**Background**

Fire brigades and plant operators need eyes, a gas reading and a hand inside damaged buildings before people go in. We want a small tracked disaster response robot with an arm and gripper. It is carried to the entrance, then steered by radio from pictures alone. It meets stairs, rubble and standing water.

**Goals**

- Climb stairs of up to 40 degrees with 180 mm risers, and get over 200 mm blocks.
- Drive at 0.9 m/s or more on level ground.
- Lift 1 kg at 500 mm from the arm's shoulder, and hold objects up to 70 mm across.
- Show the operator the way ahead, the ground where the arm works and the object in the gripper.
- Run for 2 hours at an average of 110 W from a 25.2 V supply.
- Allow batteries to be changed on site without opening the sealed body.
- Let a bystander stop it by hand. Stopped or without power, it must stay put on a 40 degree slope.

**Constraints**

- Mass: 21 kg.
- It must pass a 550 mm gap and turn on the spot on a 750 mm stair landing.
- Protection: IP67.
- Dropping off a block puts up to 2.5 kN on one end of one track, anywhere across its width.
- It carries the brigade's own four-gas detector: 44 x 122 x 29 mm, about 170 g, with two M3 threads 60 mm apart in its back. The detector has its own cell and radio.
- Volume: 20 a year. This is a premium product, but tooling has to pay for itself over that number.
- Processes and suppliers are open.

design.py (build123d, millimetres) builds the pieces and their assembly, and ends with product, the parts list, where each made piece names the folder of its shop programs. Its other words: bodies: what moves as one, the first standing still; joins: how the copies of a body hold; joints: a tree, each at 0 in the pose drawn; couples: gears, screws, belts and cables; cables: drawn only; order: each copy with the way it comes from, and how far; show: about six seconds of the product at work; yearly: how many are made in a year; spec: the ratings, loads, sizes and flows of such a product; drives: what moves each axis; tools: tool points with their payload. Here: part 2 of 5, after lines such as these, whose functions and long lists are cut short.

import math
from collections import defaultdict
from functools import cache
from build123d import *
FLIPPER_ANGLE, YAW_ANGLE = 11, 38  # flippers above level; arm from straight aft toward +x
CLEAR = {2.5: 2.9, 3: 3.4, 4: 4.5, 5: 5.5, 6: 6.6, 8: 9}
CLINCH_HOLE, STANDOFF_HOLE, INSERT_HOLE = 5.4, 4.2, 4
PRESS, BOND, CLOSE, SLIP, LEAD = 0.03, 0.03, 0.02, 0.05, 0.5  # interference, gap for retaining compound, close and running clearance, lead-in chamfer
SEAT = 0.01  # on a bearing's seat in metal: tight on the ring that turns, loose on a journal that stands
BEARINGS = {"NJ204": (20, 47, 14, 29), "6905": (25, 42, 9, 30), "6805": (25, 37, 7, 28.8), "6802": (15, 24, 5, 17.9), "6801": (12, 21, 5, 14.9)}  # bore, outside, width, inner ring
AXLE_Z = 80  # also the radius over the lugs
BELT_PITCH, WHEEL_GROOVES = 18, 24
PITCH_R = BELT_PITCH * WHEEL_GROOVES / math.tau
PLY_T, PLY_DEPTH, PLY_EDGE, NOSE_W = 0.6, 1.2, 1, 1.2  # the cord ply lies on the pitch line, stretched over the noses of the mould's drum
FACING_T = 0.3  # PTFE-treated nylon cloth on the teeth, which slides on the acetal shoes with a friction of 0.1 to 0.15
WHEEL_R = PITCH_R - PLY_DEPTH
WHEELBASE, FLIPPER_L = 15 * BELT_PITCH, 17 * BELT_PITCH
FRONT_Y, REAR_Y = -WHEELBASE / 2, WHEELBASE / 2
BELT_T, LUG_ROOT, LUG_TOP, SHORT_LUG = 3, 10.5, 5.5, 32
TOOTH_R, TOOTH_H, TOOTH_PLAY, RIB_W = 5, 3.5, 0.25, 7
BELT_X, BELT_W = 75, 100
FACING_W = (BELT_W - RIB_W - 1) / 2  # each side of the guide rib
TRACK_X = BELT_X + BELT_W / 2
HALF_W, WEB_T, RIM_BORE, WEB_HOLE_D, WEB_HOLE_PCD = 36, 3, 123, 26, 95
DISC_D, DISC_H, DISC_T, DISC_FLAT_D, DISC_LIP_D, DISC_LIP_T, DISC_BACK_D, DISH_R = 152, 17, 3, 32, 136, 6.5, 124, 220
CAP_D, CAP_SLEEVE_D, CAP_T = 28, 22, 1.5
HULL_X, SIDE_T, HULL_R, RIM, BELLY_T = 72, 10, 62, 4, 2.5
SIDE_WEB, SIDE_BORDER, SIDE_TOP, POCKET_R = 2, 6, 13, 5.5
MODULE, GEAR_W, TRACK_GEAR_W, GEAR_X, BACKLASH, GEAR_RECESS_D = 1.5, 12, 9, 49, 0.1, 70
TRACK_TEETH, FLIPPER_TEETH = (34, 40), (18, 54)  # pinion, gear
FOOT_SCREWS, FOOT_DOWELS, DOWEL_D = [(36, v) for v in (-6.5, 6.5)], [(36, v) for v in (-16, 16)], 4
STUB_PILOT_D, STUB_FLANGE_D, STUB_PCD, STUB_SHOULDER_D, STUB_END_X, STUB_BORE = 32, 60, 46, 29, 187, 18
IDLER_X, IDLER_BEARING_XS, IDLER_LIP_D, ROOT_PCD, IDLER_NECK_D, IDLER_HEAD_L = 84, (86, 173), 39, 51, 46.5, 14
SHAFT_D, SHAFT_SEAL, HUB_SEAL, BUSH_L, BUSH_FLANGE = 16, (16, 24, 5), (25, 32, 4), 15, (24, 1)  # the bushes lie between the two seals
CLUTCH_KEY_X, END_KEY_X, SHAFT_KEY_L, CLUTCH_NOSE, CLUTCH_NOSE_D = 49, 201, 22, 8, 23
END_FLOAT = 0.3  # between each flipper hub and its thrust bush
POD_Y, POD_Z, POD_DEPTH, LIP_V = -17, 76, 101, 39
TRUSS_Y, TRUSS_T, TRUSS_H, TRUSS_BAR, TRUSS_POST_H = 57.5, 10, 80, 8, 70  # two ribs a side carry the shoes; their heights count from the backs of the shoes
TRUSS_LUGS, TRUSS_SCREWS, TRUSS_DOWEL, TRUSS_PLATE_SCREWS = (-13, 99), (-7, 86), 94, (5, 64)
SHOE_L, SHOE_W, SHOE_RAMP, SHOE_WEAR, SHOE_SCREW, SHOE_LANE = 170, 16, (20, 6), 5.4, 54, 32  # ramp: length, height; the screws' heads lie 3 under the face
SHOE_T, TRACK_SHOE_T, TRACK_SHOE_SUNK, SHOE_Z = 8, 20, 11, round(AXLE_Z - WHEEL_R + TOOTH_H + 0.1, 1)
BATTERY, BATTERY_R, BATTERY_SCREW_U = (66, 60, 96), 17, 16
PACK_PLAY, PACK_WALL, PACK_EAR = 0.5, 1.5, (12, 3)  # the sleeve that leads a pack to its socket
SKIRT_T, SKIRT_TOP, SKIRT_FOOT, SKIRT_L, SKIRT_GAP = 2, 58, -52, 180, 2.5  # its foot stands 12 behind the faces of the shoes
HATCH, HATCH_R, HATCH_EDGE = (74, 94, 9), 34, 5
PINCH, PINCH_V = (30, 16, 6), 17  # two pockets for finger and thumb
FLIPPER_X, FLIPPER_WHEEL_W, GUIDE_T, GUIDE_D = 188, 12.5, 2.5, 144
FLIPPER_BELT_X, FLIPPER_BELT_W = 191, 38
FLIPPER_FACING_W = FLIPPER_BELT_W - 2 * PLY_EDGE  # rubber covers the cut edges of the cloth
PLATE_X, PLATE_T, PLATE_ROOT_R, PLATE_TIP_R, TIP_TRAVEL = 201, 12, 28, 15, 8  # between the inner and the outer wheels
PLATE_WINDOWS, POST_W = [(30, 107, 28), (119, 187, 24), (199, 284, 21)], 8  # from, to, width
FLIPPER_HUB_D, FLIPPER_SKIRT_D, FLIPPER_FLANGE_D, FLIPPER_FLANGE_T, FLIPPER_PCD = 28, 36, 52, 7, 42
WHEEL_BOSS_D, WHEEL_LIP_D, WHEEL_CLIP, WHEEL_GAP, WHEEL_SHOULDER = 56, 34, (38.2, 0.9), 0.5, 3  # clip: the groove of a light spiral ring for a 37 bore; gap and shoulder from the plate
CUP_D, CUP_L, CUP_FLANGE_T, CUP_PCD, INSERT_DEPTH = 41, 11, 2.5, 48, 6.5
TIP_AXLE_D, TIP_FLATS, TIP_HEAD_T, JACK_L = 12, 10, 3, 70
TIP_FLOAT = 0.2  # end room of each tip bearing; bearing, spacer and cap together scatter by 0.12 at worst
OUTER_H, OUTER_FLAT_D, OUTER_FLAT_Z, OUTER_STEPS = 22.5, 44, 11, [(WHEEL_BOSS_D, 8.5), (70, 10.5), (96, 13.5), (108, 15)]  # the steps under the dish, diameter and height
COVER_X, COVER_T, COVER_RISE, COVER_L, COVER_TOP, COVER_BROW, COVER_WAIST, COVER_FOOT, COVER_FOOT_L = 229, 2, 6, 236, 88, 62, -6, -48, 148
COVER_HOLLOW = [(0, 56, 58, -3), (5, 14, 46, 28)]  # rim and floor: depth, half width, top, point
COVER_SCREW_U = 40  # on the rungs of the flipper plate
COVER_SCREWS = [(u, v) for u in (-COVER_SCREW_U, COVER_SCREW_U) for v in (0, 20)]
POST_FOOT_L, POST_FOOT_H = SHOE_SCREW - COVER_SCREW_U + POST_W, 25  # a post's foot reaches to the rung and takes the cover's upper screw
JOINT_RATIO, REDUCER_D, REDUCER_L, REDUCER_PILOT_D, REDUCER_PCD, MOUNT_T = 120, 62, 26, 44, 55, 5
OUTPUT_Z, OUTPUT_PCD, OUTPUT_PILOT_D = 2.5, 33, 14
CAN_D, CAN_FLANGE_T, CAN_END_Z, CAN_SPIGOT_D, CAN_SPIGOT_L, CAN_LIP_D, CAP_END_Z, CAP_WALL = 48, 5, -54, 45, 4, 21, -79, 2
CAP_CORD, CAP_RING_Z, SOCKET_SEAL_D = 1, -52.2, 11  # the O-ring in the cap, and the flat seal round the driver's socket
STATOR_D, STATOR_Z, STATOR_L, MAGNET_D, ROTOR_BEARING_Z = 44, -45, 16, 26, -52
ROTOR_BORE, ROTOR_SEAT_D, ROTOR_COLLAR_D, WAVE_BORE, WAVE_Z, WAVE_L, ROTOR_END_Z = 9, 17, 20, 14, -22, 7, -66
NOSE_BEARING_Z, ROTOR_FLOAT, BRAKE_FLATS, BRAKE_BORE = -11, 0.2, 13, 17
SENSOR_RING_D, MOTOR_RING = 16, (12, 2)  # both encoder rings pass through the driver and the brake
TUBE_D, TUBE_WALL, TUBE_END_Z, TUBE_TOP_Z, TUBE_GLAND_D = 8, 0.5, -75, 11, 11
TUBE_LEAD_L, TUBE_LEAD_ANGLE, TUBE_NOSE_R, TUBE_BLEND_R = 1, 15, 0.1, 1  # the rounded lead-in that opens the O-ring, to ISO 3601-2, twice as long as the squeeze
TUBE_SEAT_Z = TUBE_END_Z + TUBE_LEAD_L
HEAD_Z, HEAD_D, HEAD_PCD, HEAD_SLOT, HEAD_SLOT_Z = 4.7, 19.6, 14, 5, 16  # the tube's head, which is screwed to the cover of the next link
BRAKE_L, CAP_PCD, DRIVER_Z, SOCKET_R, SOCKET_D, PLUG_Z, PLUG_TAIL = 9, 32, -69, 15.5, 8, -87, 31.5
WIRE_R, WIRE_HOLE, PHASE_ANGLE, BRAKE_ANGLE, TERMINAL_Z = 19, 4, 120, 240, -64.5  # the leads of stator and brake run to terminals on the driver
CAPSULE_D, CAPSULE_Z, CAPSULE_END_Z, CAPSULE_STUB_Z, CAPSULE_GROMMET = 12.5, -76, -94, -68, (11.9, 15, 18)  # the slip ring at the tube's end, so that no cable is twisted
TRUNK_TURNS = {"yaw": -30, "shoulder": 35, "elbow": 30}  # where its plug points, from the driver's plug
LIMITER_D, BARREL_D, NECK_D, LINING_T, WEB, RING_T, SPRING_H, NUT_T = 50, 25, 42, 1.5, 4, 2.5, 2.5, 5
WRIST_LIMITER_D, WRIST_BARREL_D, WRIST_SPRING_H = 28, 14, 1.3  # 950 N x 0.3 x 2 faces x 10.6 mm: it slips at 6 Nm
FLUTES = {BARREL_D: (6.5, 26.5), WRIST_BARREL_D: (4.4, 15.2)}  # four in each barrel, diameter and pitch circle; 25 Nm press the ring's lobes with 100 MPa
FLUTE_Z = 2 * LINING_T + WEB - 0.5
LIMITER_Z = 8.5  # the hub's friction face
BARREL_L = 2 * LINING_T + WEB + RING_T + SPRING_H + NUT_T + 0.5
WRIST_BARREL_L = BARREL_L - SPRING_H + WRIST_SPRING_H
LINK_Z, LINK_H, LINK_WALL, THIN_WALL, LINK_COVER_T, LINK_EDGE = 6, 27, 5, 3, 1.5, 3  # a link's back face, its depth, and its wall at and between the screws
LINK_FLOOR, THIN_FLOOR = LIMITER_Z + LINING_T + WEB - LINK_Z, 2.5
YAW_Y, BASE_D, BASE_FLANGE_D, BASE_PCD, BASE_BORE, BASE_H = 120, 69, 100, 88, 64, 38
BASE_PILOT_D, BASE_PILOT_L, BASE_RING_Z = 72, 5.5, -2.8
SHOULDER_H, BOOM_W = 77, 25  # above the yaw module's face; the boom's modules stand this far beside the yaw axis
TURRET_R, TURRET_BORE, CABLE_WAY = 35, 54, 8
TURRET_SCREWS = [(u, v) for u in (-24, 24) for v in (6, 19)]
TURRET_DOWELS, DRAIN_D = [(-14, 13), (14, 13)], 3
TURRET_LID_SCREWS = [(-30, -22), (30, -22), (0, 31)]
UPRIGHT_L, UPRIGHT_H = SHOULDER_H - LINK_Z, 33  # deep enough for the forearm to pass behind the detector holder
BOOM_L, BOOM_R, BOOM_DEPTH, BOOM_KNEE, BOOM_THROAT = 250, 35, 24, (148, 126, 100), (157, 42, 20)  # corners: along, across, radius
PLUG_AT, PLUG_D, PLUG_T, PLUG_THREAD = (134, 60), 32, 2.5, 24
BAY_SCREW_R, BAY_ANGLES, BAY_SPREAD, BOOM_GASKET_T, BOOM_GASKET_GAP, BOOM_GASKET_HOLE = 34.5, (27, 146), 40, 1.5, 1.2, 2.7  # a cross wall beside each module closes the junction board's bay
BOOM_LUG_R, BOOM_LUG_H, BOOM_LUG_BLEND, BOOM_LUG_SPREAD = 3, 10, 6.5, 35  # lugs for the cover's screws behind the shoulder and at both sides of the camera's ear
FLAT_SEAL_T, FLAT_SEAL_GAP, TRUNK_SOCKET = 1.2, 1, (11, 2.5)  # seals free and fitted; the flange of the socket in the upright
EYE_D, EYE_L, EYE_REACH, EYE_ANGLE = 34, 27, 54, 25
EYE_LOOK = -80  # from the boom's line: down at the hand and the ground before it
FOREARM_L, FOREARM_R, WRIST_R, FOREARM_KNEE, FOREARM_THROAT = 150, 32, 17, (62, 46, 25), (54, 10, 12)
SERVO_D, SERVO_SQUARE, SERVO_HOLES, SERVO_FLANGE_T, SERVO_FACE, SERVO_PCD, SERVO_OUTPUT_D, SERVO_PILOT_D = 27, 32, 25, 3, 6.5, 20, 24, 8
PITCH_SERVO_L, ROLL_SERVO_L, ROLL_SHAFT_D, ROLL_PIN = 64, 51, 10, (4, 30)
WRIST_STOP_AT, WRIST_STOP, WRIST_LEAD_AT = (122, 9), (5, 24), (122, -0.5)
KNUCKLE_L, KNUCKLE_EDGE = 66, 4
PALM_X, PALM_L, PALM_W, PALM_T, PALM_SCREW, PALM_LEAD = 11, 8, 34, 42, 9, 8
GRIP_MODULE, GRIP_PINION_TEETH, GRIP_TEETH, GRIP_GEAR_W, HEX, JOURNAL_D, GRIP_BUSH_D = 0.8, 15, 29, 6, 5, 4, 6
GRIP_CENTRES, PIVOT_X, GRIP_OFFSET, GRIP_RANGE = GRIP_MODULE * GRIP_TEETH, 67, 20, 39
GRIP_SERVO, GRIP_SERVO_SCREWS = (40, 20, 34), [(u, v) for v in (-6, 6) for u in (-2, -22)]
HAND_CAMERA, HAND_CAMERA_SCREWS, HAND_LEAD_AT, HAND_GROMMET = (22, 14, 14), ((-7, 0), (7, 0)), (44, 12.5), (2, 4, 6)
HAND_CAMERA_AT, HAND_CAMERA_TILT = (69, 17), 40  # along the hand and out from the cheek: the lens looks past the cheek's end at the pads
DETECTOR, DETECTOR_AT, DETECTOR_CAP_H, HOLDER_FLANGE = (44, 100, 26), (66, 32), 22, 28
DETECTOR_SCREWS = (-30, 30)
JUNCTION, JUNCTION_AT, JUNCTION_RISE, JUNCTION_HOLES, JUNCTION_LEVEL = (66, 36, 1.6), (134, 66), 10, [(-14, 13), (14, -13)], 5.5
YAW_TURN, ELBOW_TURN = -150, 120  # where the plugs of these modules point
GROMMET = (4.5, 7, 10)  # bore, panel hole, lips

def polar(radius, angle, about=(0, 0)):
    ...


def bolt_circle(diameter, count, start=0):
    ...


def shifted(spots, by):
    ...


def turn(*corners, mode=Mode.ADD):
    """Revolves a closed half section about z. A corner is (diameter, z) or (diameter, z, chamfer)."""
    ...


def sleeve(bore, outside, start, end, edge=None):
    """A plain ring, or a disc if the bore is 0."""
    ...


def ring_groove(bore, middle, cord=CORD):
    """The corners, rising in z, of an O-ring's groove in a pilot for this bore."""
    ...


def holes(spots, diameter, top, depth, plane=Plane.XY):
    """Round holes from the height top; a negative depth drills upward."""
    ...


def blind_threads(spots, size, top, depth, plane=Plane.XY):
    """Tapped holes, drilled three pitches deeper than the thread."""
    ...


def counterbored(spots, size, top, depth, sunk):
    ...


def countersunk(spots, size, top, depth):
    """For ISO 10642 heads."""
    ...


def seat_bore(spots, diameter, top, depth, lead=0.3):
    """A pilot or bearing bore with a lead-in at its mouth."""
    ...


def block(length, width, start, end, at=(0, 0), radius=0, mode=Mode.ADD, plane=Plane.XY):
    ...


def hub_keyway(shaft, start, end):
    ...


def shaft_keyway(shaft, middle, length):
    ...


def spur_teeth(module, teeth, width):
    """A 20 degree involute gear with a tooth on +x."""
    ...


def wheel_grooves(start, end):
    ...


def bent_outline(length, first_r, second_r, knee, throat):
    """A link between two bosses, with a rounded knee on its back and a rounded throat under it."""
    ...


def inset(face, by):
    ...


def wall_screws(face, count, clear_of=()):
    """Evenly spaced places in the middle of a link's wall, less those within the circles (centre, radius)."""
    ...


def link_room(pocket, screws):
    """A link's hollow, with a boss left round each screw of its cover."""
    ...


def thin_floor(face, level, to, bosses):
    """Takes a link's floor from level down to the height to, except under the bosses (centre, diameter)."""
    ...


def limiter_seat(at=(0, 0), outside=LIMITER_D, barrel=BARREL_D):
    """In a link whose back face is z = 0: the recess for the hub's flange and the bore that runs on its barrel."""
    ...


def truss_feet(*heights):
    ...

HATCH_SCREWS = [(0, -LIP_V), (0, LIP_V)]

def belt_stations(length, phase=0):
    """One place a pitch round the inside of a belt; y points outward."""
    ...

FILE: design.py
def lugs(stations, start, end):
    height = AXLE_Z - WHEEL_R
    with BuildSketch(Plane.XY.offset(start)) as row:
        with Locations(*stations):
            Polygon((-LUG_ROOT / 2, BELT_T - 1), (LUG_ROOT / 2, BELT_T - 1), (LUG_TOP / 2, height), (-LUG_TOP / 2, height), align=None)
    extrude(row.sketch, amount=end - start)


def belt_loop(length, radius):
    with BuildSketch() as loop:
        SlotCenterToCenter(length, 2 * radius)
    return loop.sketch


@cache
def make_cord_ply(length, width):
    """It is drawn taut over the noses of the mould's drum."""
    with BuildPart() as ply:
        extrude(belt_loop(length, PITCH_R + PLY_T / 2) - belt_loop(length, PITCH_R - PLY_T / 2), amount=width - PLY_EDGE)
    return ply.part


def belt_inside(length, phase, skin=0):
    """The room inside a belt, or inside its rubber if skin is the facing's thickness. Between the teeth the noses of the mould press the facing against the cord ply."""
    with BuildSketch() as room:
        add(belt_loop(length, WHEEL_R + skin))
        with Locations(*belt_stations(length, phase + BELT_PITCH / 2)):
            Rectangle(NOSE_W + 2 * skin, 2 * PLY_DEPTH)
        add(belt_loop(length, PITCH_R - PLY_T / 2 - FACING_T + skin), mode=Mode.INTERSECT)
        with Locations(*[station * Pos(0, TOOTH_R - TOOTH_H) for station in belt_stations(length, phase)]):
            Circle(TOOTH_R - skin, mode=Mode.SUBTRACT)
    return room.sketch


@cache
def make_tooth_facing(length, width, phase=0):
    """A sleeve of cloth that is drawn over the mould's drum, under the cord ply."""
    with BuildPart() as facing:
        extrude(belt_inside(length, phase, FACING_T) - belt_inside(length, phase), amount=width, dir=(0, 0, 1))
    return facing.part


def toothed_band(length, width, phase=0):
    extrude(belt_loop(length, WHEEL_R + BELT_T) - belt_inside(length, phase), amount=width, dir=(0, 0, 1))


FACING_ZS, FLIPPER_PHASE = (0, BELT_W - FACING_W), math.radians(FLIPPER_ANGLE) * PITCH_R


def main_belt_inserts():
    return [make_cord_ply(WHEELBASE, BELT_W), *[Pos(0, 0, z) * make_tooth_facing(WHEELBASE, FACING_W) for z in FACING_ZS]]


def flipper_belt_inserts():
    return [make_cord_ply(FLIPPER_L, FLIPPER_BELT_W), Pos(0, 0, PLY_EDGE) * make_tooth_facing(FLIPPER_L, FLIPPER_FACING_W, FLIPPER_PHASE)]


@cache
def make_main_belt():
    """z = 0 is the edge beside the hull."""
    stations, inserts = belt_stations(WHEELBASE), main_belt_inserts()
    with BuildPart() as belt:
        toothed_band(WHEELBASE, BELT_W)
        with BuildSketch(Plane.XY.offset((BELT_W - RIB_W) / 2)):  # guide rib between the wheel halves
            SlotCenterToCenter(WHEELBASE, 2 * WHEEL_R + 2)
            SlotCenterToCenter(WHEELBASE, 2 * (WHEEL_R - TOOTH_H + 0.2), mode=Mode.SUBTRACT)
        extrude(amount=RIB_W)
        lugs(stations[::2], 0, BELT_W)
        lugs(stations[1::2], BELT_W - SHORT_LUG, BELT_W)
        for insert in inserts:
            add(insert, mode=Mode.SUBTRACT)
    return belt.part


@cache
def make_wheel_disc():
    """On the drive wheel; z = 0 is its seat."""
    back = DISC_H - DISC_LIP_T
    with BuildPart() as disc:
        with BuildSketch(Plane.XZ) as section:
            with BuildLine():
                Polyline((DISC_FLAT_D / 2, DISC_T), (CAP_SLEEVE_D / 2, DISC_T), (CAP_SLEEVE_D / 2, 0), (DISC_FLAT_D / 2, 0))
                RadiusArc((DISC_BACK_D / 2, back), (DISC_FLAT_D / 2, 0), -DISH_R)
                Polyline((DISC_BACK_D / 2, back), (DISC_D / 2, back), (DISC_D / 2, DISC_H), (DISC_LIP_D / 2, DISC_H))
                RadiusArc((DISC_LIP_D / 2, DISC_H), (DISC_FLAT_D / 2, DISC_T), -DISH_R)
            make_face()
            fillet(section.vertices().group_by(Axis.X)[-1].sort_by(Axis.Y)[-1], 4)
        revolve(axis=Axis.Z)
    return disc.part


@cache
def make_centre_cap():
    with BuildPart() as cap:
        turn((CLEAR[6], 0), (CAP_SLEEVE_D - SLIP, 0, 0.3), (CAP_SLEEVE_D - SLIP, DISC_T), (CAP_D, DISC_T), (CAP_D, DISC_T + CAP_T, LEAD), (CLEAR[6], DISC_T + CAP_T))
    return cap.part


SHOE_SCREWS, SHOE_LANES = [(-SHOE_SCREW, 0), (SHOE_SCREW, 0)], [TRACK_X - HULL_X + way * SHOE_LANE for way in (-1, 1)]
TRACK_SHOE_SCREWS, SKIRT_SCREWS = [(-TRUSS_Y, 0), (TRUSS_Y, 0)], truss_feet(*TRUSS_PLATE_SCREWS)


@cache
def make_pod_rib():
    """A truss: x = 0 lies on the hull, y = 0 on the shoes. A strut leads from each shoe to the upper lug, and the post holds the track side plate."""
    (low, high), (inner, outer), bar, post = TRUSS_LUGS, SHOE_LANES, TRUSS_BAR, POD_DEPTH - TRUSS_BAR
    with BuildPart() as rib:
        with BuildSketch():
            Polygon((0, low), (bar, low), (bar, 0), (POD_DEPTH, 0), (POD_DEPTH, TRUSS_POST_H), (post, TRUSS_POST_H), (post, bar + 2), (bar, TRUSS_H), (bar, high), (0, high),
                    (0, TRUSS_H - bar), (inner - bar / 2, bar), (0, bar), align=None)
            Polygon((inner + bar / 2, bar), (outer - bar / 2, bar), (bar, TRUSS_H - bar - 1), align=None, mode=Mode.SUBTRACT)
            fillet([corner for corner in vertices() if 0 < corner.X < POD_DEPTH and low < corner.Y < high], 2)
        extrude(amount=TRUSS_T / 2, both=True)
        holes([(v, 0) for v in TRUSS_SCREWS], CLEAR[5], bar, bar, Plane.YZ)
        holes([(TRUSS_DOWEL, 0)], DOWEL_D + CLOSE, bar, bar, Plane.YZ)
        blind_threads([(v, 0) for v in TRUSS_PLATE_SCREWS[:1]], 4, POD_DEPTH, 7, Plane.YZ)
        holes([(v, 0) for v in TRUSS_PLATE_SCREWS[1:]], 4, POD_DEPTH, bar, Plane.YZ)
        blind_threads([(lane, 0) for lane in SHOE_LANES], 4, 0, 8.1, Plane.XZ)
    return rib.part


@cache
def make_battery_sleeve():
    """Screwed to the hull by two ears; it ends just short of the track side plate."""
    length, (width, height) = POD_DEPTH - 0.5, (size + 2 * PACK_PLAY for size in BATTERY[:2])
    with BuildPart() as guide:
        block(width + 2 * PACK_WALL, height + 2 * PACK_WALL, 0, length, radius=BATTERY_R + PACK_PLAY + PACK_WALL)
        block(PACK_EAR[0], 2 * LIP_V + PACK_EAR[0], 0, PACK_EAR[1], radius=3)
        block(width, height, 0, length, radius=BATTERY_R + PACK_PLAY, mode=Mode.SUBTRACT)
        chamfer(guide.faces().sort_by(Axis.Z)[-1].inner_wires()[0].edges(), LEAD)
        holes(HATCH_SCREWS, CLEAR[4], PACK_EAR[1], PACK_EAR[1])
    return guide.part


@cache
def make_slide_shoe():
    """z = 0 lies on the flipper plate; the belt's faced teeth slide on the other side."""
    half = [(SHOE_L / 2, 0), (SHOE_L / 2, SHOE_T - SHOE_RAMP[1]), (SHOE_L / 2 - SHOE_RAMP[0], SHOE_T)]
    with BuildPart() as shoe:
        with BuildSketch(Plane.XZ):
            Polygon(*half, *[(-u, v) for u, v in half[::-1]], align=None)
        extrude(amount=SHOE_W / 2, both=True)
        counterbored(SHOE_SCREWS, 4, SHOE_T, SHOE_T, SHOE_WEAR)
    return shoe.part


@cache
def make_track_shoe():
    """A beam from rib to rib, on which z = 0 lies: half of a 2.5 kN drop in its middle bends it with 34 MPa. Its ends are cut back for the wheels."""
    thick = TRACK_SHOE_T
    half = [(TRUSS_Y + TRUSS_T, 0), (SHOE_L / 2, thick - SHOE_T), (SHOE_L / 2, thick - SHOE_RAMP[1]), (SHOE_L / 2 - SHOE_RAMP[0], thick)]
    with BuildPart() as shoe:
        with BuildSketch(Plane.XZ):
            Polygon(*half, *[(-u, v) for u, v in half[::-1]], align=None)
        extrude(amount=SHOE_W / 2, both=True)
        counterbored(TRACK_SHOE_SCREWS, 4, thick, thick, TRACK_SHOE_SUNK)
    return shoe.part


@cache
def make_track_side_plate():
    """It closes the loop between the wheels; turned over for the other side."""
    pod = (POD_Y, POD_Z - AXLE_Z)
    with BuildPart() as plate:
        with BuildSketch() as outline:
            with Locations((0, SKIRT_FOOT)):
                Rectangle(SKIRT_L, SKIRT_TOP - SKIRT_FOOT, align=(Align.CENTER, Align.MIN))
            with Locations((FRONT_Y, 0), (REAR_Y, 0)):
                Circle(WHEEL_R + SKIRT_GAP, mode=Mode.SUBTRACT)
            fillet(outline.vertices(), 2)
        extrude(amount=SKIRT_T)
        block(BATTERY[0] + 2, BATTERY[1] + 2, 0, SKIRT_T, pod, BATTERY_R + 1, Mode.SUBTRACT)
        holes(SKIRT_SCREWS, CLEAR[4], SKIRT_T, SKIRT_T)
        holes(shifted(HATCH_SCREWS, pod), CLINCH_HOLE, SKIRT_T, SKIRT_T)
    return plate.part


BATTERY_SCREWS = [(-BATTERY_SCREW_U, 0), (BATTERY_SCREW_U, 0)]


@cache
def make_battery_hatch():
    with BuildPart() as hatch:
        block(*HATCH[:2], 0, HATCH[2], radius=HATCH_R)
        fillet(hatch.edges().group_by(Axis.Z)[-1], HATCH_EDGE)
        for v in (-PINCH_V, PINCH_V):
            block(*PINCH[:2], HATCH[2] - PINCH[2], HATCH[2], (0, v), POCKET_R, Mode.SUBTRACT)
        counterbored(HATCH_SCREWS + BATTERY_SCREWS, 4, HATCH[2], HATCH[2], 5)
    return hatch.part


# ================================================================ Flippers
PLATE_FACE, SEAT_L = PLATE_X + PLATE_T, WHEEL_SHOULDER + BEARINGS["6805"][2]  # a bearing ends SEAT_L beside the plate
SHAFT_HALF = PLATE_FACE + SEAT_L - DISC_T  # the centre caps seat on its ends, so their screws don't load the thrust bushes
CLUTCH_X = GEAR_X + WEB + LINING_T  # the hub's friction face
SHAFT_KEYS = (-END_KEY_X, CLUTCH_KEY_X, END_KEY_X)


@cache
def make_flipper_shaft():
    with BuildPart() as shaft:
        sleeve(0, SHAFT_D - SLIP, -SHAFT_HALF, SHAFT_HALF, LEAD)
        for middle in SHAFT_KEYS:
            shaft_keyway(SHAFT_D, middle, SHAFT_KEY_L)
        for way in (1, -1):
            blind_threads([(0, 0)], 6, way * SHAFT_HALF, way * 14)
    return shaft.part


def barrel_flutes(barrel, end):
    """They keep the pressure ring from turning."""
    diameter, pitch_circle = FLUTES[barrel]
    holes(bolt_circle(pitch_circle, 4, 45), diameter, end, end - FLUTE_Z)


@cache
def make_clutch_hub():
    """z = 0 is the friction face. The barrel ends in M25 x 1, and a set screw holds the nose on the shaft."""
    back, end = CLUTCH_X - GEAR_X - GEAR_W, BARREL_L + CLUTCH_NOSE
    with BuildPart() as hub:
        turn((SHAFT_D, back, 0.3), (LIMITER_D, back, LEAD), (LIMITER_D, 0), (BARREL_D, 0), (BARREL_D, BARREL_L, LEAD), (CLUTCH_NOSE_D, BARREL_L), (CLUTCH_NOSE_D, end, LEAD), (SHAFT_D, end, 0.3))
        barrel_flutes(BARREL_D, end)
        hub_keyway(SHAFT_D, back, end)
        holes([(0, end - CLUTCH_NOSE / 2)], 4, CLUTCH_NOSE_D / 2, CLUTCH_NOSE_D / 2, Plane.XZ)
    return hub.part


@cache
def make_flipper_gear():
    with BuildPart() as gear:
        spur_teeth(MODULE, FLIPPER_TEETH[1], GEAR_W)
        holes([(0, 0)], GEAR_RECESS_D, GEAR_W, GEAR_W - WEB)
        seat_bore([(0, 0)], BARREL_D + 2 * SLIP, WEB, WEB)
    return gear.part


def wheel_journal(face):
    """The corners, rising in z, of the seat for a 6805 bearing beside the plate's face, and of the recess for the centre cap."""
    journal, end = BEARINGS["6805"][0] - SEAT, face + SEAT_L - 0.2
    return (FLIPPER_HUB_D - SLIP, face + WHEEL_SHOULDER, 0.3), (journal, face + WHEEL_SHOULDER), (journal, end, 0.3), (CAP_SLEEVE_D, end), (CAP_SLEEVE_D, end - DISC_T)


HUB_SEAL_X = STUB_END_X + LEAD - HUB_SEAL[2]


@cache
def make_flipper_hub():
    """z = 0 is the face under the flipper plate. Its skirt holds the seal that runs on the stub axle."""
    start, thrust, journal = HUB_SEAL_X - PLATE_X, FLIPPER_X + END_FLOAT - PLATE_X, wheel_journal(PLATE_T)
    with BuildPart() as hub:
        turn((SHAFT_D, thrust, 0.3), (HUB_SEAL[1], thrust), (HUB_SEAL[1], start, LEAD), (FLIPPER_SKIRT_D, start, 0.3), (FLIPPER_SKIRT_D, -FLIPPER_FLANGE_T), (FLIPPER_FLANGE_D, -FLIPPER_FLANGE_T, LEAD),
             (FLIPPER_FLANGE_D, 0, LEAD), (FLIPPER_HUB_D - SLIP, 0), *journal, (SHAFT_D, journal[-1][1]))
        hub_keyway(SHAFT_D, start, PLATE_T + SEAT_L)
        holes(bolt_circle(FLIPPER_PCD, 4, 45), 5, 0, FLIPPER_FLANGE_T)
    return hub.part


COVER_FIXINGS, POSTS = shifted(COVER_SCREWS, (FLIPPER_L / 2, 0)), shifted(SHOE_SCREWS, (FLIPPER_L / 2, 0))
POST_FEET = [(FLIPPER_L / 2 + way * (SHOE_SCREW + COVER_SCREW_U) / 2, 0) for way in (-1, 1)]
POST_H = AXLE_Z - SHOE_Z - SHOE_T  # the shoes lie as far from the axles as those of the main tracks


@cache
def make_flipper_plate():
    """A ladder in the plane of the belt, with two posts for the slide shoes. A side push of 41 N bends its tip by 1.4."""
    lean = math.degrees(math.acos((PLATE_ROOT_R - PLATE_TIP_R) / FLIPPER_L))
    end = FLIPPER_L + TIP_TRAVEL / 2
    root, tip = [polar(PLATE_ROOT_R, a) for a in (lean, 180, -lean)], [polar(PLATE_TIP_R, a, (end, 0)) for a in (-lean, 0, lean)]
    with BuildPart() as plate:
        with BuildSketch():
            with BuildLine():
                ThreePointArc(*root)
                Line(root[-1], tip[0])
                ThreePointArc(*tip)
                Line(tip[-1], root[0])
            make_face()
            with Locations(*POSTS):
                Rectangle(POST_W, 2 * POST_H)
            with Locations(*POST_FEET):
                Rectangle(POST_FOOT_L, 2 * POST_FOOT_H)
            with Locations((FLIPPER_L, 0)):
                RectangleRounded(TIP_AXLE_D + TIP_TRAVEL, TIP_FLATS + 0.2, 2, mode=Mode.SUBTRACT)  # the tip axle slides here on its flats to tension the belt
            for first, second, width in PLATE_WINDOWS:
                with Locations(((first + second) / 2, 0)):
                    SlotOverall(second - first, width, mode=Mode.SUBTRACT)
        extrude(amount=PLATE_T)
        holes([(0, PLATE_T / 2)], 6, FLIPPER_L, FLIPPER_L - PLATE_WINDOWS[-1][1] + 1, Plane.YZ)  # the jack bolt's thread
        holes([(0, PLATE_T / 2)], CLEAR[6], end + PLATE_TIP_R, end + PLATE_TIP_R - FLIPPER_L, Plane.YZ)  # the way for its tap
        holes([(0, 0)], FLIPPER_HUB_D, PLATE_T, PLATE_T)
        countersunk(bolt_circle(FLIPPER_PCD, 4, 45), 5, PLATE_T, PLATE_T)
        holes(sorted({(u, way * v) for u, v in COVER_FIXINGS for way in (1, -1)}), 4, PLATE_T, PLATE_T)
        for way in (1, -1):
            blind_threads([(u, PLATE_T / 2) for u, _ in POSTS], 4, way * POST_H, way * 8, Plane.XZ)
    return plate.part


@cache
def make_root_wheel():
    """Screwed to the idler hub; its spigot holds the outer bearing in."""
    spigot, seat = IDLER_BEARING_XS[1] + BEARINGS["6905"][2] - FLIPPER_X, BEARINGS["6905"][1] - SLIP
    with BuildPart() as wheel:
        turn((IDLER_LIP_D, spigot), (seat, spigot, 0.3), (seat, 0), (GUIDE_D, 0, LEAD), (GUIDE_D, GUIDE_T), (2 * WHEEL_R, GUIDE_T), (2 * WHEEL_R, FLIPPER_WHEEL_W, LEAD),
             (RIM_BORE, FLIPPER_WHEEL_W, LEAD), (RIM_BORE, WEB_T), (IDLER_LIP_D, WEB_T))
        wheel_grooves(GUIDE_T, FLIPPER_WHEEL_W)
        holes(bolt_circle(ROOT_PCD, 4), CLEAR[4], WEB_T, WEB_T)
        holes(bolt_circle(WEB_HOLE_PCD, 8, 22.5), WEB_HOLE_D, WEB_T, WEB_T)
    return wheel.part


CUP_SCREWS = bolt_circle(CUP_PCD, 4)


@cache
def make_bearing_cup():
    """The metal hub of a free wheel: a 6805 bearing is pressed in between a lip and a spiral ring. z = 0 is beside the flipper plate."""
    seat, clip, lip, pilot = BEARINGS["6805"][1] - SEAT, WHEEL_GAP - WHEEL_SHOULDER, WHEEL_GAP - SEAT_L, CUP_D - SLIP
    groove = clip + WHEEL_CLIP[1]
    with BuildPart() as cup:
        turn((WHEEL_LIP_D, -CUP_L), (pilot, -CUP_L, 0.3), (pilot, -CUP_FLANGE_T), (WHEEL_BOSS_D, -CUP_FLANGE_T, 0.3), (WHEEL_BOSS_D, 0, 0.3), (seat, 0, 0.3),
             (seat, groove), (WHEEL_CLIP[0], groove), (WHEEL_CLIP[0], clip), (seat, clip), (seat, lip), (WHEEL_LIP_D, lip))
        countersunk(CUP_SCREWS, 3, 0, CUP_FLANGE_T)
    return cup.part


@cache
def make_tip_wheel():
    boss = FLIPPER_WHEEL_W - CUP_FLANGE_T
    with BuildPart() as wheel:
        turn((CUP_D, 0), (GUIDE_D, 0, LEAD), (GUIDE_D, GUIDE_T), (2 * WHEEL_R, GUIDE_T), (2 * WHEEL_R, FLIPPER_WHEEL_W, LEAD), (RIM_BORE, FLIPPER_WHEEL_W), (RIM_BORE, WEB_T),
             (WHEEL_BOSS_D, WEB_T), (WHEEL_BOSS_D, boss), (CUP_D, boss, 0.3))
        wheel_grooves(GUIDE_T, FLIPPER_WHEEL_W)
        holes(bolt_circle(WEB_HOLE_PCD, 8, 22.5), WEB_HOLE_D, WEB_T, WEB_T)
        holes(CUP_SCREWS, INSERT_HOLE, boss, INSERT_DEPTH)
    return wheel.part


@cache
def make_outer_wheel():
    """The dished outer wheel at each end of a flipper: it carries the belt's outer edge, and its rim is the flange. z = 0 is beside the plate."""
    back, flat = OUTER_H - DISC_LIP_T, (OUTER_FLAT_D / 2, OUTER_FLAT_Z)
    with BuildPart() as wheel:
        with BuildSketch(Plane.XZ) as section:
            with BuildLine():
                Polyline(flat, (CUP_D / 2, OUTER_FLAT_Z), (CUP_D / 2, CUP_FLANGE_T), (RIM_BORE / 2, CUP_FLANGE_T), (RIM_BORE / 2, 0), (WHEEL_R, 0), (WHEEL_R, back),
                         (DISC_D / 2, back), (DISC_D / 2, OUTER_H), (DISC_LIP_D / 2, OUTER_H))
                RadiusArc((DISC_LIP_D / 2, OUTER_H), flat, -DISH_R)
            make_face()
            fillet(section.vertices().group_by(Axis.X)[-1].sort_by(Axis.Y)[-1], 4)
        revolve(axis=Axis.Z)
        holes(CUP_SCREWS, INSERT_HOLE, CUP_FLANGE_T, -INSERT_DEPTH)
        for diameter, height in OUTER_STEPS:
            turn((diameter, 0), (RIM_BORE, 0), (RIM_BORE, height), (diameter, height), mode=Mode.SUBTRACT)
        wheel_grooves(0, back)
    return wheel.part


TIP_SEAT = SEAT_L + TIP_FLOAT  # the axle's head and the centre cap seat on the spacers, clear of the bearings


@cache
def make_tip_axle():
    """z = 0 is under its head. One screw clamps both spacers and the plate on it, and the jack bolt backs it against a knock on the tip."""
    shank, boss, end = TIP_AXLE_D - CLOSE, CAP_SLEEVE_D - SLIP, PLATE_T + 2 * TIP_SEAT - DISC_T - 0.4
    with BuildPart() as axle:
        turn((0, -TIP_HEAD_T), (CAP_D, -TIP_HEAD_T, LEAD), (CAP_D, 0), (boss, 0), (boss, DISC_T, 0.3), (shank, DISC_T), (shank, end, LEAD), (0, end))
        for way in (1, -1):
            block(shank, 2, SEAT_L - 0.5, end, (0, way * (TIP_FLATS / 2 + 1)), mode=Mode.SUBTRACT)
        blind_threads([(0, 0)], 6, end, 14)
    return axle.part

@cache
def make_tip_spacer():
    """z = 0 lies on the plate; there is one on each side."""
    bore, journal, floor = TIP_AXLE_D + SLIP, wheel_journal(0), TIP_SEAT - DISC_T
    with BuildPart() as spacer:
        turn((bore, 0, 0.3), (FLIPPER_HUB_D - SLIP, 0, 0.3), *journal[:-1], (CAP_SLEEVE_D, floor), (bore, floor))
    return spacer.part


@cache
def make_flipper_belt():
    """Its teeth stand where the grooves of the wheels are."""
    stations, inserts = belt_stations(FLIPPER_L, FLIPPER_PHASE), flipper_belt_inserts()
    with BuildPart() as belt:
        toothed_band(FLIPPER_L, FLIPPER_BELT_W, FLIPPER_PHASE)
        lugs(stations, 0, FLIPPER_BELT_W)
        for insert in inserts:
            add(insert, mode=Mode.SUBTRACT)
    return belt.part


def cover_relief(beyond=0):
    """The form under the flipper cover: a sloping brow and foot, and a V-shaped hollow between them."""
    with BuildPart() as relief:
        with BuildSketch(Plane.YZ):
            Polygon((COVER_FOOT, -COVER_RISE), (COVER_TOP, -COVER_RISE), (COVER_TOP, 0), (COVER_BROW, COVER_RISE), (COVER_WAIST, COVER_RISE), (COVER_FOOT, 0), align=None)
        extrude(amount=COVER_L / 2 + beyond, both=True)
        for depth, half, top, point in COVER_HOLLOW:
            with BuildSketch(Plane.XY.offset(COVER_RISE - depth)):
                Polygon((-half, top), (0, point), (half, top), align=None)
        loft(ruled=True, mode=Mode.SUBTRACT)
    return relief.part


def cover_outline():
    with BuildSketch() as outline:
        half = [(COVER_FOOT_L / 2, COVER_FOOT), (COVER_FOOT_L / 2, 0), (COVER_L / 2, COVER_BROW), (COVER_L / 2, COVER_TOP - 10), (COVER_L / 2 - 22, COVER_TOP)]
        Polygon(*half, *[(-u, v) for u, v in half[::-1]], align=None)
        with GridLocations(FLIPPER_L, 0, 2, 1):
            Circle(DISC_D / 2 + 3, mode=Mode.SUBTRACT)
    return outline.sketch


@cache
def make_flipper_cover():
    """A waisted shield between the discs, one sheet thick."""
    relief = cover_relief(1)
    with BuildPart() as cover:
        extrude(cover_outline(), amount=COVER_RISE + COVER_T)
        add(relief.moved(Pos(0, 0, COVER_T)), mode=Mode.INTERSECT)
        add(relief, mode=Mode.SUBTRACT)
        holes(COVER_SCREWS, CLEAR[4], COVER_RISE + COVER_T, COVER_T)
    return cover.part


# ================================================================ Arm joint module
CAN_FLANGE_Z = -REDUCER_L - CAN_FLANGE_T


@cache
def make_motor_housing():
    """Seats for the stator and a 6802 bearing, and the way for the stator's lead."""
    seat, front, step = BEARINGS["6802"][1] + BOND, 2 - REDUCER_L, CAN_END_Z + CAN_SPIGOT_L
    with BuildPart() as housing:
        turn((STATOR_D, front, LEAD), (CAN_D - SLIP, front, 0.3), (CAN_D - SLIP, -REDUCER_L), (REDUCER_D, -REDUCER_L), (REDUCER_D, CAN_FLANGE_Z, LEAD), (CAN_D, CAN_FLANGE_Z), (CAN_D, step),
             (CAN_SPIGOT_D - SLIP, step), *ring_groove(CAN_SPIGOT_D, CAP_RING_Z, CAP_CORD)[::-1], (CAN_SPIGOT_D - SLIP, CAN_END_Z, 0.3),
             (CAN_LIP_D, CAN_END_Z), (CAN_LIP_D, ROTOR_BEARING_Z), (seat, ROTOR_BEARING_Z), (seat, STATOR_Z, LEAD), (STATOR_D, STATOR_Z))
        holes(bolt_circle(REDUCER_PCD, 6), CLEAR[3], -REDUCER_L, CAN_FLANGE_T)
        holes(bolt_circle(CAP_PCD, 3, 60), 2.5, STATOR_Z, STATOR_Z - CAN_END_Z)
        holes([polar(WIRE_R, PHASE_ANGLE)], WIRE_HOLE, STATOR_Z, STATOR_Z - CAN_END_Z)
    return housing.part


@cache
def make_motor_cap():
    rim, floor = CAN_END_Z + CAN_SPIGOT_L, CAP_END_Z + CAP_WALL
    with BuildPart() as cap:
        turn((CAPSULE_GROMMET[1], CAP_END_Z), (CAN_D, CAP_END_Z, 1), (CAN_D, rim), (CAN_SPIGOT_D, rim, 0.3), (CAN_SPIGOT_D, floor), (CAPSULE_GROMMET[1], floor))
        holes(bolt_circle(CAP_PCD, 3, 60), CLEAR[2.5], floor, CAP_WALL)
        holes([(SOCKET_R, 0)], SOCKET_D + 0.2, floor, CAP_WALL)  # the driver's socket
    return cap.part


ROTOR_SEATS = (BEARINGS["6802"][0] + SEAT, WAVE_BORE - BOND, BEARINGS["6801"][0] - SEAT)


@cache
def make_rotor_shaft():
    """Everything on it stands against a shoulder; the brake disc floats on two flats."""
    (journal, wave, nose), ring, magnets = ROTOR_SEATS, MOTOR_RING[0] - BOND, ROTOR_SEAT_D - BOND
    ring_z, bearing_z, collar_z = ROTOR_END_Z + MOTOR_RING[1], ROTOR_BEARING_Z + BEARINGS["6802"][2], STATOR_Z + STATOR_L
    nose_z, end = NOSE_BEARING_Z - ROTOR_FLOAT, NOSE_BEARING_Z + BEARINGS["6801"][2] - ROTOR_FLOAT
    with BuildPart() as shaft:
        turn((ROTOR_BORE, ROTOR_END_Z), (ring, ROTOR_END_Z, 0.3), (ring, ring_z), (journal, ring_z, LEAD), (journal, bearing_z), (magnets, bearing_z, 0.3), (magnets, collar_z),
             (ROTOR_COLLAR_D, collar_z), (ROTOR_COLLAR_D, WAVE_Z), (wave, WAVE_Z), (wave, nose_z, 0.3), (nose, nose_z), (nose, end, 0.3), (ROTOR_BORE, end))
        for way in (1, -1):
            block(journal, 2, ring_z, ROTOR_BEARING_Z - 1, (0, way * (BRAKE_FLATS / 2 + 1)), mode=Mode.SUBTRACT)
    return shaft.part


@cache
def make_cable_tube():
    """It turns with the link behind the limiter, and so does the cable in it; it carries the absolute encoder's ring and the slip ring's rotor. Both ends are alike."""
    bore, nose, shoulder = TUBE_D - 2 * TUBE_WALL, TUBE_D - 2 * TUBE_LEAD_L * math.tan(math.radians(TUBE_LEAD_ANGLE)), TUBE_TOP_Z - TUBE_LEAD_L
    with BuildPart() as tube:
        turn((bore, TUBE_END_Z), (nose, TUBE_END_Z), (TUBE_D, TUBE_SEAT_Z), (TUBE_D, shoulder), (nose, TUBE_TOP_Z), (bore, TUBE_TOP_Z))
        for z, radius in ((TUBE_END_Z, TUBE_NOSE_R), (TUBE_SEAT_Z, TUBE_BLEND_R), (shoulder, TUBE_BLEND_R), (TUBE_TOP_Z, TUBE_NOSE_R)):
            fillet(tube.edges().filter_by(GeomType.CIRCLE).filter_by_position(Axis.Z, z - 0.01, z + 0.01).sort_by(SortBy.RADIUS)[-1], radius)
    return tube.part


HEAD_SCREWS = bolt_circle(HEAD_PCD, 2, 90)


def tube_head(depth):
    """It runs in the limiter's hub and reaches the cover of a link of this depth; the cable leaves by the slot at +x."""
    top, neck, socket, bore = LINK_Z + depth, LIMITER_Z + BARREL_L + 0.5, TUBE_D + BOND, TUBE_D - 2 * TUBE_WALL
    with BuildPart() as head:
        turn((socket, HEAD_Z, 0.3), (OUTPUT_PILOT_D - 2 * SLIP, HEAD_Z, LEAD), (OUTPUT_PILOT_D - 2 * SLIP, neck), (HEAD_D, neck, 0.3), (HEAD_D, top, 0.3), (bore, top), (bore, TUBE_TOP_Z), (socket, TUBE_TOP_Z))
        block(HEAD_D, HEAD_SLOT, HEAD_SLOT_Z, top, (HEAD_D / 2, 0), mode=Mode.SUBTRACT)
        blind_threads(HEAD_SCREWS, 2.5, top, 4.3)
    return head.part


@cache
def make_tube_head():
    return tube_head(LINK_H)


@cache
def make_long_tube_head():
    return tube_head(UPRIGHT_H)


HUB_BACK, HUB_DOWELS = OUTPUT_Z - LIMITER_Z, bolt_circle(OUTPUT_PCD, 2, 90)


@cache
def make_limiter_hub():
    """z = 0 is the friction face. The barrel ends in M25 x 1; two dowels take the torque."""
    with BuildPart() as hub:
        turn((OUTPUT_PILOT_D, HUB_BACK, 0.3), (NECK_D, HUB_BACK, 0.3), (NECK_D, HUB_BACK / 2), (LIMITER_D, HUB_BACK / 2, 0.3), (LIMITER_D, 0), (BARREL_D, 0), (BARREL_D, BARREL_L, LEAD), (OUTPUT_PILOT_D, BARREL_L, 1))
        barrel_flutes(BARREL_D, BARREL_L)
        counterbored(bolt_circle(OUTPUT_PCD, 6), 3, 0, -HUB_BACK, 3.2)
        holes(HUB_DOWELS, DOWEL_D + CLOSE, 0, -HUB_BACK)
    return hub.part


SERVO_SCREWS = bolt_circle(SERVO_PCD, 6)


@cache
def make_wrist_limiter_hub():
    """z = 0 is the friction face. The barrel ends in M14 x 1."""
    with BuildPart() as hub:
        turn((SERVO_PILOT_D, HUB_BACK, 0.3), (WRIST_LIMITER_D, HUB_BACK, 0.3), (WRIST_LIMITER_D, 0), (WRIST_BARREL_D, 0), (WRIST_BARREL_D, WRIST_BARREL_L, LEAD), (SERVO_PILOT_D, WRIST_BARREL_L))
        barrel_flutes(WRIST_BARREL_D, WRIST_BARREL_L)
        counterbored(SERVO_SCREWS, 2.5, 0, -HUB_BACK, 2.7)
    return hub.part


def lobed_ring(outside, barrel):
    diameter, pitch_circle = FLUTES[barrel]
    with BuildPart() as ring:
        with BuildSketch():
            Circle(outside / 2)
            Circle(barrel / 2 + 0.15, mode=Mode.SUBTRACT)
            with Locations(*bolt_circle(pitch_circle, 4, 45)):
                Circle(diameter / 2 - 0.15)
        extrude(amount=RING_T)
    return ring.part


@cache
def make_pressure_ring():
    return lobed_ring(LIMITER_D, BARREL_D)


@cache
def make_wrist_pressure_ring():
    return lobed_ring(WRIST_LIMITER_D, WRIST_BARREL_D)


# ================================================================ Arm
@cache
def make_arm_base():
    top = BASE_H + MOUNT_T
    with BuildPart() as base:
        turn((BASE_BORE, -BASE_PILOT_L, LEAD), (BASE_PILOT_D - SLIP, -BASE_PILOT_L, 0.3), *ring_groove(BASE_PILOT_D, BASE_RING_Z), (BASE_PILOT_D - SLIP, 0), (BASE_FLANGE_D, 0),
             (BASE_FLANGE_D, MOUNT_T, LEAD), (BASE_D, MOUNT_T), (BASE_D, top, 2), (REDUCER_PILOT_D, top), (REDUCER_PILOT_D, BASE_H, LEAD), (BASE_BORE, BASE_H))
        holes(bolt_circle(BASE_PCD, 6), CLEAR[4], MOUNT_T, MOUNT_T)
        holes(bolt_circle(REDUCER_PCD, 6), 3, top, MOUNT_T)
    return base.part


TURRET_FLAT = BOOM_W + LINK_Z
LEAD_LEVEL = LINK_H - 3  # where a cable lies in a link, just under the cover


def round_ended(length):
    """Half round about the origin, square toward -y."""
    with BuildSketch() as outline:
        with BuildLine():
            ThreePointArc((TURRET_R, 0), (0, TURRET_R), (-TURRET_R, 0))
            FilletPolyline((-TURRET_R, 0), (-TURRET_R, -length), (TURRET_R, -length), (TURRET_R, 0), radius=LINK_EDGE + 1)
        make_face()
    return outline.sketch.face()


@cache
def make_turret():
    with BuildPart() as turret:
        extrude(round_ended(TURRET_FLAT), amount=LINK_H)
        holes([(0, 0)], TURRET_BORE, LINK_H, LINK_H - LINK_FLOOR)
        limiter_seat()
        block(CABLE_WAY, TURRET_FLAT, LEAD_LEVEL - 3, LINK_H, (0, -TURRET_FLAT / 2), mode=Mode.SUBTRACT)  # cable way
        blind_threads(TURRET_SCREWS, 4, TURRET_FLAT, 10, Plane.XZ)
        holes(TURRET_DOWELS, DOWEL_D - PRESS, TURRET_FLAT, TURRET_FLAT, Plane.XZ)
        holes([(0, LINK_FLOOR + DRAIN_D / 2 + 0.2)], DRAIN_D, -TURRET_R, -TURRET_R, Plane.XZ)
        blind_threads(TURRET_LID_SCREWS, 2.5, LINK_H, 6)
    return turret.part


@cache
def make_turret_lid():
    with BuildPart() as lid:
        extrude(round_ended(TURRET_FLAT), amount=LINK_COVER_T)
        holes(TURRET_LID_SCREWS + bolt_circle(HEAD_PCD, 2), CLEAR[2.5], LINK_COVER_T, LINK_COVER_T)
    return lid.part


UPRIGHT_SCREWS = [(s * (TURRET_R - LINK_WALL / 2), v) for s in (1, -1) for v in (-10, -42)] + [(0, TURRET_R - LINK_WALL / 2)]


@cache
def make_upright():
    face = round_ended(UPRIGHT_L)
    with BuildPart() as upright:
        extrude(face, amount=UPRIGHT_H)
        with BuildSketch() as pocket:
            Circle(TURRET_R - THIN_WALL)
            Rectangle(2 * (TURRET_R - THIN_WALL), UPRIGHT_L - 1.5, align=(Align.CENTER, Align.MAX))
        extrude(link_room(pocket.face(), UPRIGHT_SCREWS).moved(Pos(0, 0, LINK_FLOOR)), amount=UPRIGHT_H, dir=(0, 0, 1), mode=Mode.SUBTRACT)
        limiter_seat()
        holes(shifted(TURRET_SCREWS, (0, -UPRIGHT_L)), CLEAR[4], LINK_FLOOR, LINK_FLOOR)
        holes(shifted(TURRET_DOWELS, (0, -UPRIGHT_L)), DOWEL_D + CLOSE, LINK_FLOOR, LINK_FLOOR)
        holes([(0, LEAD_LEVEL - UPRIGHT_L)], SOCKET_D + 0.2, LINK_FLOOR, LINK_FLOOR)  # the trunk's socket
        holes([(0, LEAD_LEVEL - UPRIGHT_L)], TRUNK_SOCKET[0] + 1, 0, -TRUNK_SOCKET[1])
        blind_threads(UPRIGHT_SCREWS, 2.5, UPRIGHT_H, 6)
    return upright.part


HOLDER_BEND = DETECTOR_AT[0] + DETECTOR[0] / 2 - LINK_COVER_T + 1
HOLDER_TOP = DETECTOR_AT[1] + DETECTOR[1] / 2 + DETECTOR_CAP_H
DETECTOR_FIXINGS = [(DETECTOR_AT[0], DETECTOR_AT[1] + v) for v in DETECTOR_SCREWS]


def holder_face():
    """The flat part of the holder: the upright's cover, and a wing for the detector."""
    wing = DETECTOR_AT[0] - DETECTOR[0] / 2
    with BuildSketch() as face:
        add(round_ended(UPRIGHT_L))
        Polygon((0, -UPRIGHT_L), (HOLDER_BEND, -UPRIGHT_L), (HOLDER_BEND, HOLDER_TOP), (wing, HOLDER_TOP), (wing, TURRET_R), (0, TURRET_R), align=None)
        fillet(face.vertices().group_by(Axis.Y)[-1].sort_by(Axis.X)[0], 4)
        with Locations(*UPRIGHT_SCREWS, *bolt_circle(HEAD_PCD, 2)):
            Circle(CLEAR[2.5] / 2, mode=Mode.SUBTRACT)
        with Locations(*DETECTOR_FIXINGS):
            Circle(CLEAR[3] / 2, mode=Mode.SUBTRACT)
    return face.sketch


def flange(length, thickness):
    """The section of a 90 degree bend that starts at the origin heading +x and ends length high; inner radius one thickness."""
    with BuildSketch() as section:
        with Locations((0, 2 * thickness)):
            Circle(2 * thickness)
            Circle(thickness, mode=Mode.SUBTRACT)
        Rectangle(2 * thickness, 2 * thickness, align=Align.MIN, mode=Mode.INTERSECT)
        with Locations((thickness, 2 * thickness)):
            Rectangle(thickness, length - 2 * thickness, align=Align.MIN)
    return section.sketch


@cache
def make_detector_holder():
    with BuildPart() as holder:
        extrude(holder_face(), amount=LINK_COVER_T)
        with BuildSketch(Plane.XZ.offset(UPRIGHT_L)):
            with Locations((HOLDER_BEND, 0)):
                add(flange(HOLDER_FLANGE, LINK_COVER_T))
        extrude(amount=UPRIGHT_L + HOLDER_TOP, dir=(0, 1, 0))
    return holder.part


BOOM_ENDS = [(0, 0), (BOOM_L, 0)]
BOOM_FACE = bent_outline(BOOM_L, BOOM_R, BOOM_R, BOOM_KNEE, BOOM_THROAT)
BOOM_SCREWS = wall_screws(BOOM_FACE, 18, [(end, BOOM_R + 4) for end in BOOM_ENDS])
BOOM_SCREWS += [polar(BAY_SCREW_R, angle + k * BAY_SPREAD, end) for end, angle in zip(BOOM_ENDS, BAY_ANGLES) for k in (-1, 0, 1)]
BOOM_LUGS = [polar(BAY_SCREW_R, BAY_ANGLES[0] + 180), *[polar(BAY_SCREW_R, EYE_ANGLE + way * BOOM_LUG_SPREAD, BOOM_ENDS[1]) for way in (1, -1)]]
BOOM_COVER_SCREWS = BOOM_SCREWS + BOOM_LUGS
EYE_AT = polar(EYE_REACH, EYE_ANGLE, BOOM_ENDS[1])
EYE_SCREWS = [polar(10, EYE_LOOK + a, EYE_AT) for a in (90, -90)]
BOOM_WAYS = {"trunk": polar(50, TRUNK_TURNS["shoulder"]), "shoulder": polar(46, 0), "camera": polar(62, ELBOW_TURN, BOOM_ENDS[1]), "elbow": polar(46, ELBOW_TURN, BOOM_ENDS[1]),
             "wrist": polar(50, ELBOW_TURN + TRUNK_TURNS["elbow"], BOOM_ENDS[1])}  # the leads run inside the boom and leave it beside the modules


@cache
def boom_rim():
    """The face that the cover is screwed to."""
    with BuildSketch() as rim:
        add(BOOM_FACE)
        with Locations(*BOOM_LUGS):
            Circle(BOOM_LUG_R)
        offset(amount=BOOM_LUG_BLEND)
        offset(amount=-BOOM_LUG_BLEND)
    return rim.face()


@cache
def boom_bay():
    """The hollow between the two cross walls."""
    with BuildSketch() as bay:
        add(inset(BOOM_FACE, THIN_WALL))
        with Locations(*BOOM_ENDS):
            Circle(BOOM_R, mode=Mode.SUBTRACT)
    return link_room(bay.face(), BOOM_SCREWS)


@cache
def make_boom():
    """A milled tray. z = 0 is the inside of its floor, where the shoulder and elbow modules are screwed on."""
    bay, rim = boom_bay(), boom_rim()
    with BuildPart() as boom:
        extrude(BOOM_FACE.moved(Pos(0, 0, -BOOM_DEPTH)), amount=BOOM_DEPTH + MOUNT_T)
        fillet(boom.edges().group_by(Axis.Z)[-1], LINK_EDGE)
        extrude(rim.moved(Pos(0, 0, -BOOM_DEPTH)), amount=BOOM_LUG_H, dir=(0, 0, 1))
        extrude(bay, amount=BOOM_DEPTH, dir=(0, 0, -1), mode=Mode.SUBTRACT)
        holes(BOOM_ENDS, REDUCER_D + 1, 0, BOOM_DEPTH)
        thin_floor(BOOM_FACE, 0, MOUNT_T - THIN_FLOOR, [(end, 2 * BAY_SCREW_R + LINK_WALL + 2) for end in BOOM_ENDS] + [((PLUG_AT[0], PLUG_AT[1] - 6), 48)])
        seat_bore(BOOM_ENDS, REDUCER_PILOT_D, 0, -MOUNT_T)
        holes([spot for end in BOOM_ENDS for spot in shifted(bolt_circle(REDUCER_PCD, 6), end)], 3, MOUNT_T, MOUNT_T)
        holes([PLUG_AT], PLUG_THREAD, MOUNT_T, MOUNT_T)  # M24 x 1
        blind_threads(BOOM_COVER_SCREWS, 2.5, -BOOM_DEPTH, -6)
    return boom.part


@cache
def make_boom_gasket():
    """40 Shore A. It lies on the walls all round the bay, and is stretched over both reducers."""
    walls = boom_rim() - boom_bay()
    with BuildPart() as gasket:
        extrude(walls, amount=BOOM_GASKET_T, dir=(0, 0, 1))
        holes(BOOM_ENDS, REDUCER_D - 0.4, BOOM_GASKET_T, BOOM_GASKET_T)
        holes(BOOM_COVER_SCREWS, BOOM_GASKET_HOLE, BOOM_GASKET_T, BOOM_GASKET_T)
    return gasket.part


@cache
def make_boom_cover():
    """An ear over the elbow carries the overview camera; the junction board hangs on two standoffs."""
    rim = boom_rim()
    with BuildPart() as cover:
        with BuildSketch():
            add(rim)
            with Locations(BOOM_ENDS[1]):
                SlotCenterPoint(polar(EYE_REACH / 2, EYE_ANGLE), polar(EYE_REACH, EYE_ANGLE), EYE_D)
        extrude(amount=LINK_COVER_T)
        holes(BOOM_ENDS, REDUCER_D + 1, LINK_COVER_T, LINK_COVER_T)
        holes(BOOM_COVER_SCREWS, CLEAR[2.5], LINK_COVER_T, LINK_COVER_T)
        holes(EYE_SCREWS, CLEAR[3], LINK_COVER_T, LINK_COVER_T)
        holes([EYE_AT, *BOOM_WAYS.values()], GROMMET[1], LINK_COVER_T, LINK_COVER_T)
        holes(shifted(JUNCTION_HOLES, JUNCTION_AT), STANDOFF_HOLE, LINK_COVER_T, LINK_COVER_T)
    return cover.part


@cache
def make_service_plug():
    """M24 x 1, with two holes for a pin key."""
    with BuildPart() as plug:
        turn((0, -MOUNT_T), (PLUG_THREAD, -MOUNT_T, LEAD), (PLUG_THREAD, -1.6), (PLUG_THREAD - 1.6, -1.6), (PLUG_THREAD - 1.6, 0), (PLUG_D, 0), (PLUG_D, PLUG_T, 1), (0, PLUG_T))
        holes(bolt_circle(14, 2), 3, PLUG_T, 3)
    return plug.part


FOREARM_FACE = bent_outline(FOREARM_L, FOREARM_R, WRIST_R, FOREARM_KNEE, FOREARM_THROAT)
WRIST_AT, FOREARM_LEAD_AT = (FOREARM_L, 0), (58, 27)
FOREARM_SCREWS = wall_screws(FOREARM_FACE, 9, [(WRIST_AT, WRIST_R + 3)])
FOREARM_LEAD_ANGLE = math.degrees(math.atan2(*FOREARM_LEAD_AT[::-1]))
ELBOW_SCREWS = bolt_circle(HEAD_PCD, 2, FOREARM_LEAD_ANGLE + 90)
SERVO_CORNERS = [(u * SERVO_HOLES / 2, v * SERVO_HOLES / 2) for u in (-1, 1) for v in (-1, 1)]


@cache
def make_forearm():
    with BuildPart() as forearm:
        extrude(FOREARM_FACE, amount=LINK_H)
        extrude(link_room(inset(FOREARM_FACE, THIN_WALL - 0.5), FOREARM_SCREWS).moved(Pos(0, 0, LINK_FLOOR)), amount=LINK_H, dir=(0, 0, 1), mode=Mode.SUBTRACT)
        thin_floor(FOREARM_FACE, LINK_FLOOR, THIN_FLOOR, [((0, 0), LIMITER_D + 8), (WRIST_AT, 2 * (FOREARM_L - WRIST_STOP_AT[0] + 8))])
        limiter_seat()
        limiter_seat(WRIST_AT, WRIST_LIMITER_D, WRIST_BARREL_D)
        holes([WRIST_STOP_AT], WRIST_STOP[0] - PRESS, LINK_FLOOR, LINK_FLOOR)  # after a slip the wrist is zeroed against this pin
        holes([WRIST_LEAD_AT], GROMMET[1], LINK_FLOOR, LINK_FLOOR)
        blind_threads(FOREARM_SCREWS, 2.5, LINK_H, 6)
    return forearm.part


@cache
def make_forearm_cover():
    with BuildPart() as cover:
        extrude(FOREARM_FACE, amount=LINK_COVER_T)
        holes(FOREARM_SCREWS + ELBOW_SCREWS, CLEAR[2.5], LINK_COVER_T, LINK_COVER_T)
    return cover.part


@cache
def make_elbow_cap():
    """The dark hub on the forearm's cover, under the screws of the tube's head."""
    with BuildPart() as cap:
        sleeve(0, HEAD_D + 1, 0, LINK_COVER_T)
        holes(HEAD_SCREWS, CLEAR[2.5], LINK_COVER_T, LINK_COVER_T)
    return cap.part


ROLL_SOCKET = KNUCKLE_L - ROLL_SERVO_L + 10


@cache
def make_knuckle():
    """The pitch servo lies across it along z, the roll servo along it."""
    half = SERVO_SQUARE / 2
    with BuildPart() as knuckle:
        block(KNUCKLE_L + half, SERVO_SQUARE, -half, half, ((KNUCKLE_L - half) / 2, 0))
        fillet(knuckle.edges().filter_by(Axis.Z).group_by(Axis.X)[0], KNUCKLE_EDGE)
        seat_bore([(0, 0)], SERVO_D, half, SERVO_SQUARE)
        blind_threads(SERVO_CORNERS, 2.5, half, 7)
        holes([(0, 0)], SERVO_D, KNUCKLE_L, ROLL_SERVO_L + 0.5, Plane.YZ)
        blind_threads(SERVO_CORNERS, 2.5, KNUCKLE_L, 7, Plane.YZ)
        holes([(ROLL_SOCKET, 0)], 6, -half, -half)
    return knuckle.part


# ================================================================ Gripper: x along the hand, z along the fingers' pivots
PIVOTS = [(PIVOT_X, -GRIP_CENTRES / 2), (PIVOT_X, GRIP_CENTRES / 2)]
GRIP_DRIVE = polar(GRIP_MODULE * (GRIP_PINION_TEETH + GRIP_TEETH) / 2, 180 - GRIP_OFFSET, PIVOTS[0])
PALM_SCREWS = [(PALM_X + PALM_L / 2, -PALM_SCREW), (PALM_X + PALM_L / 2, PALM_SCREW)]
GRIP_FIXINGS = shifted(GRIP_SERVO_SCREWS, GRIP_DRIVE)
HAND_CAMERA_FIXINGS = [polar(u, -HAND_CAMERA_TILT, HAND_CAMERA_AT) for u, _ in HAND_CAMERA_SCREWS]
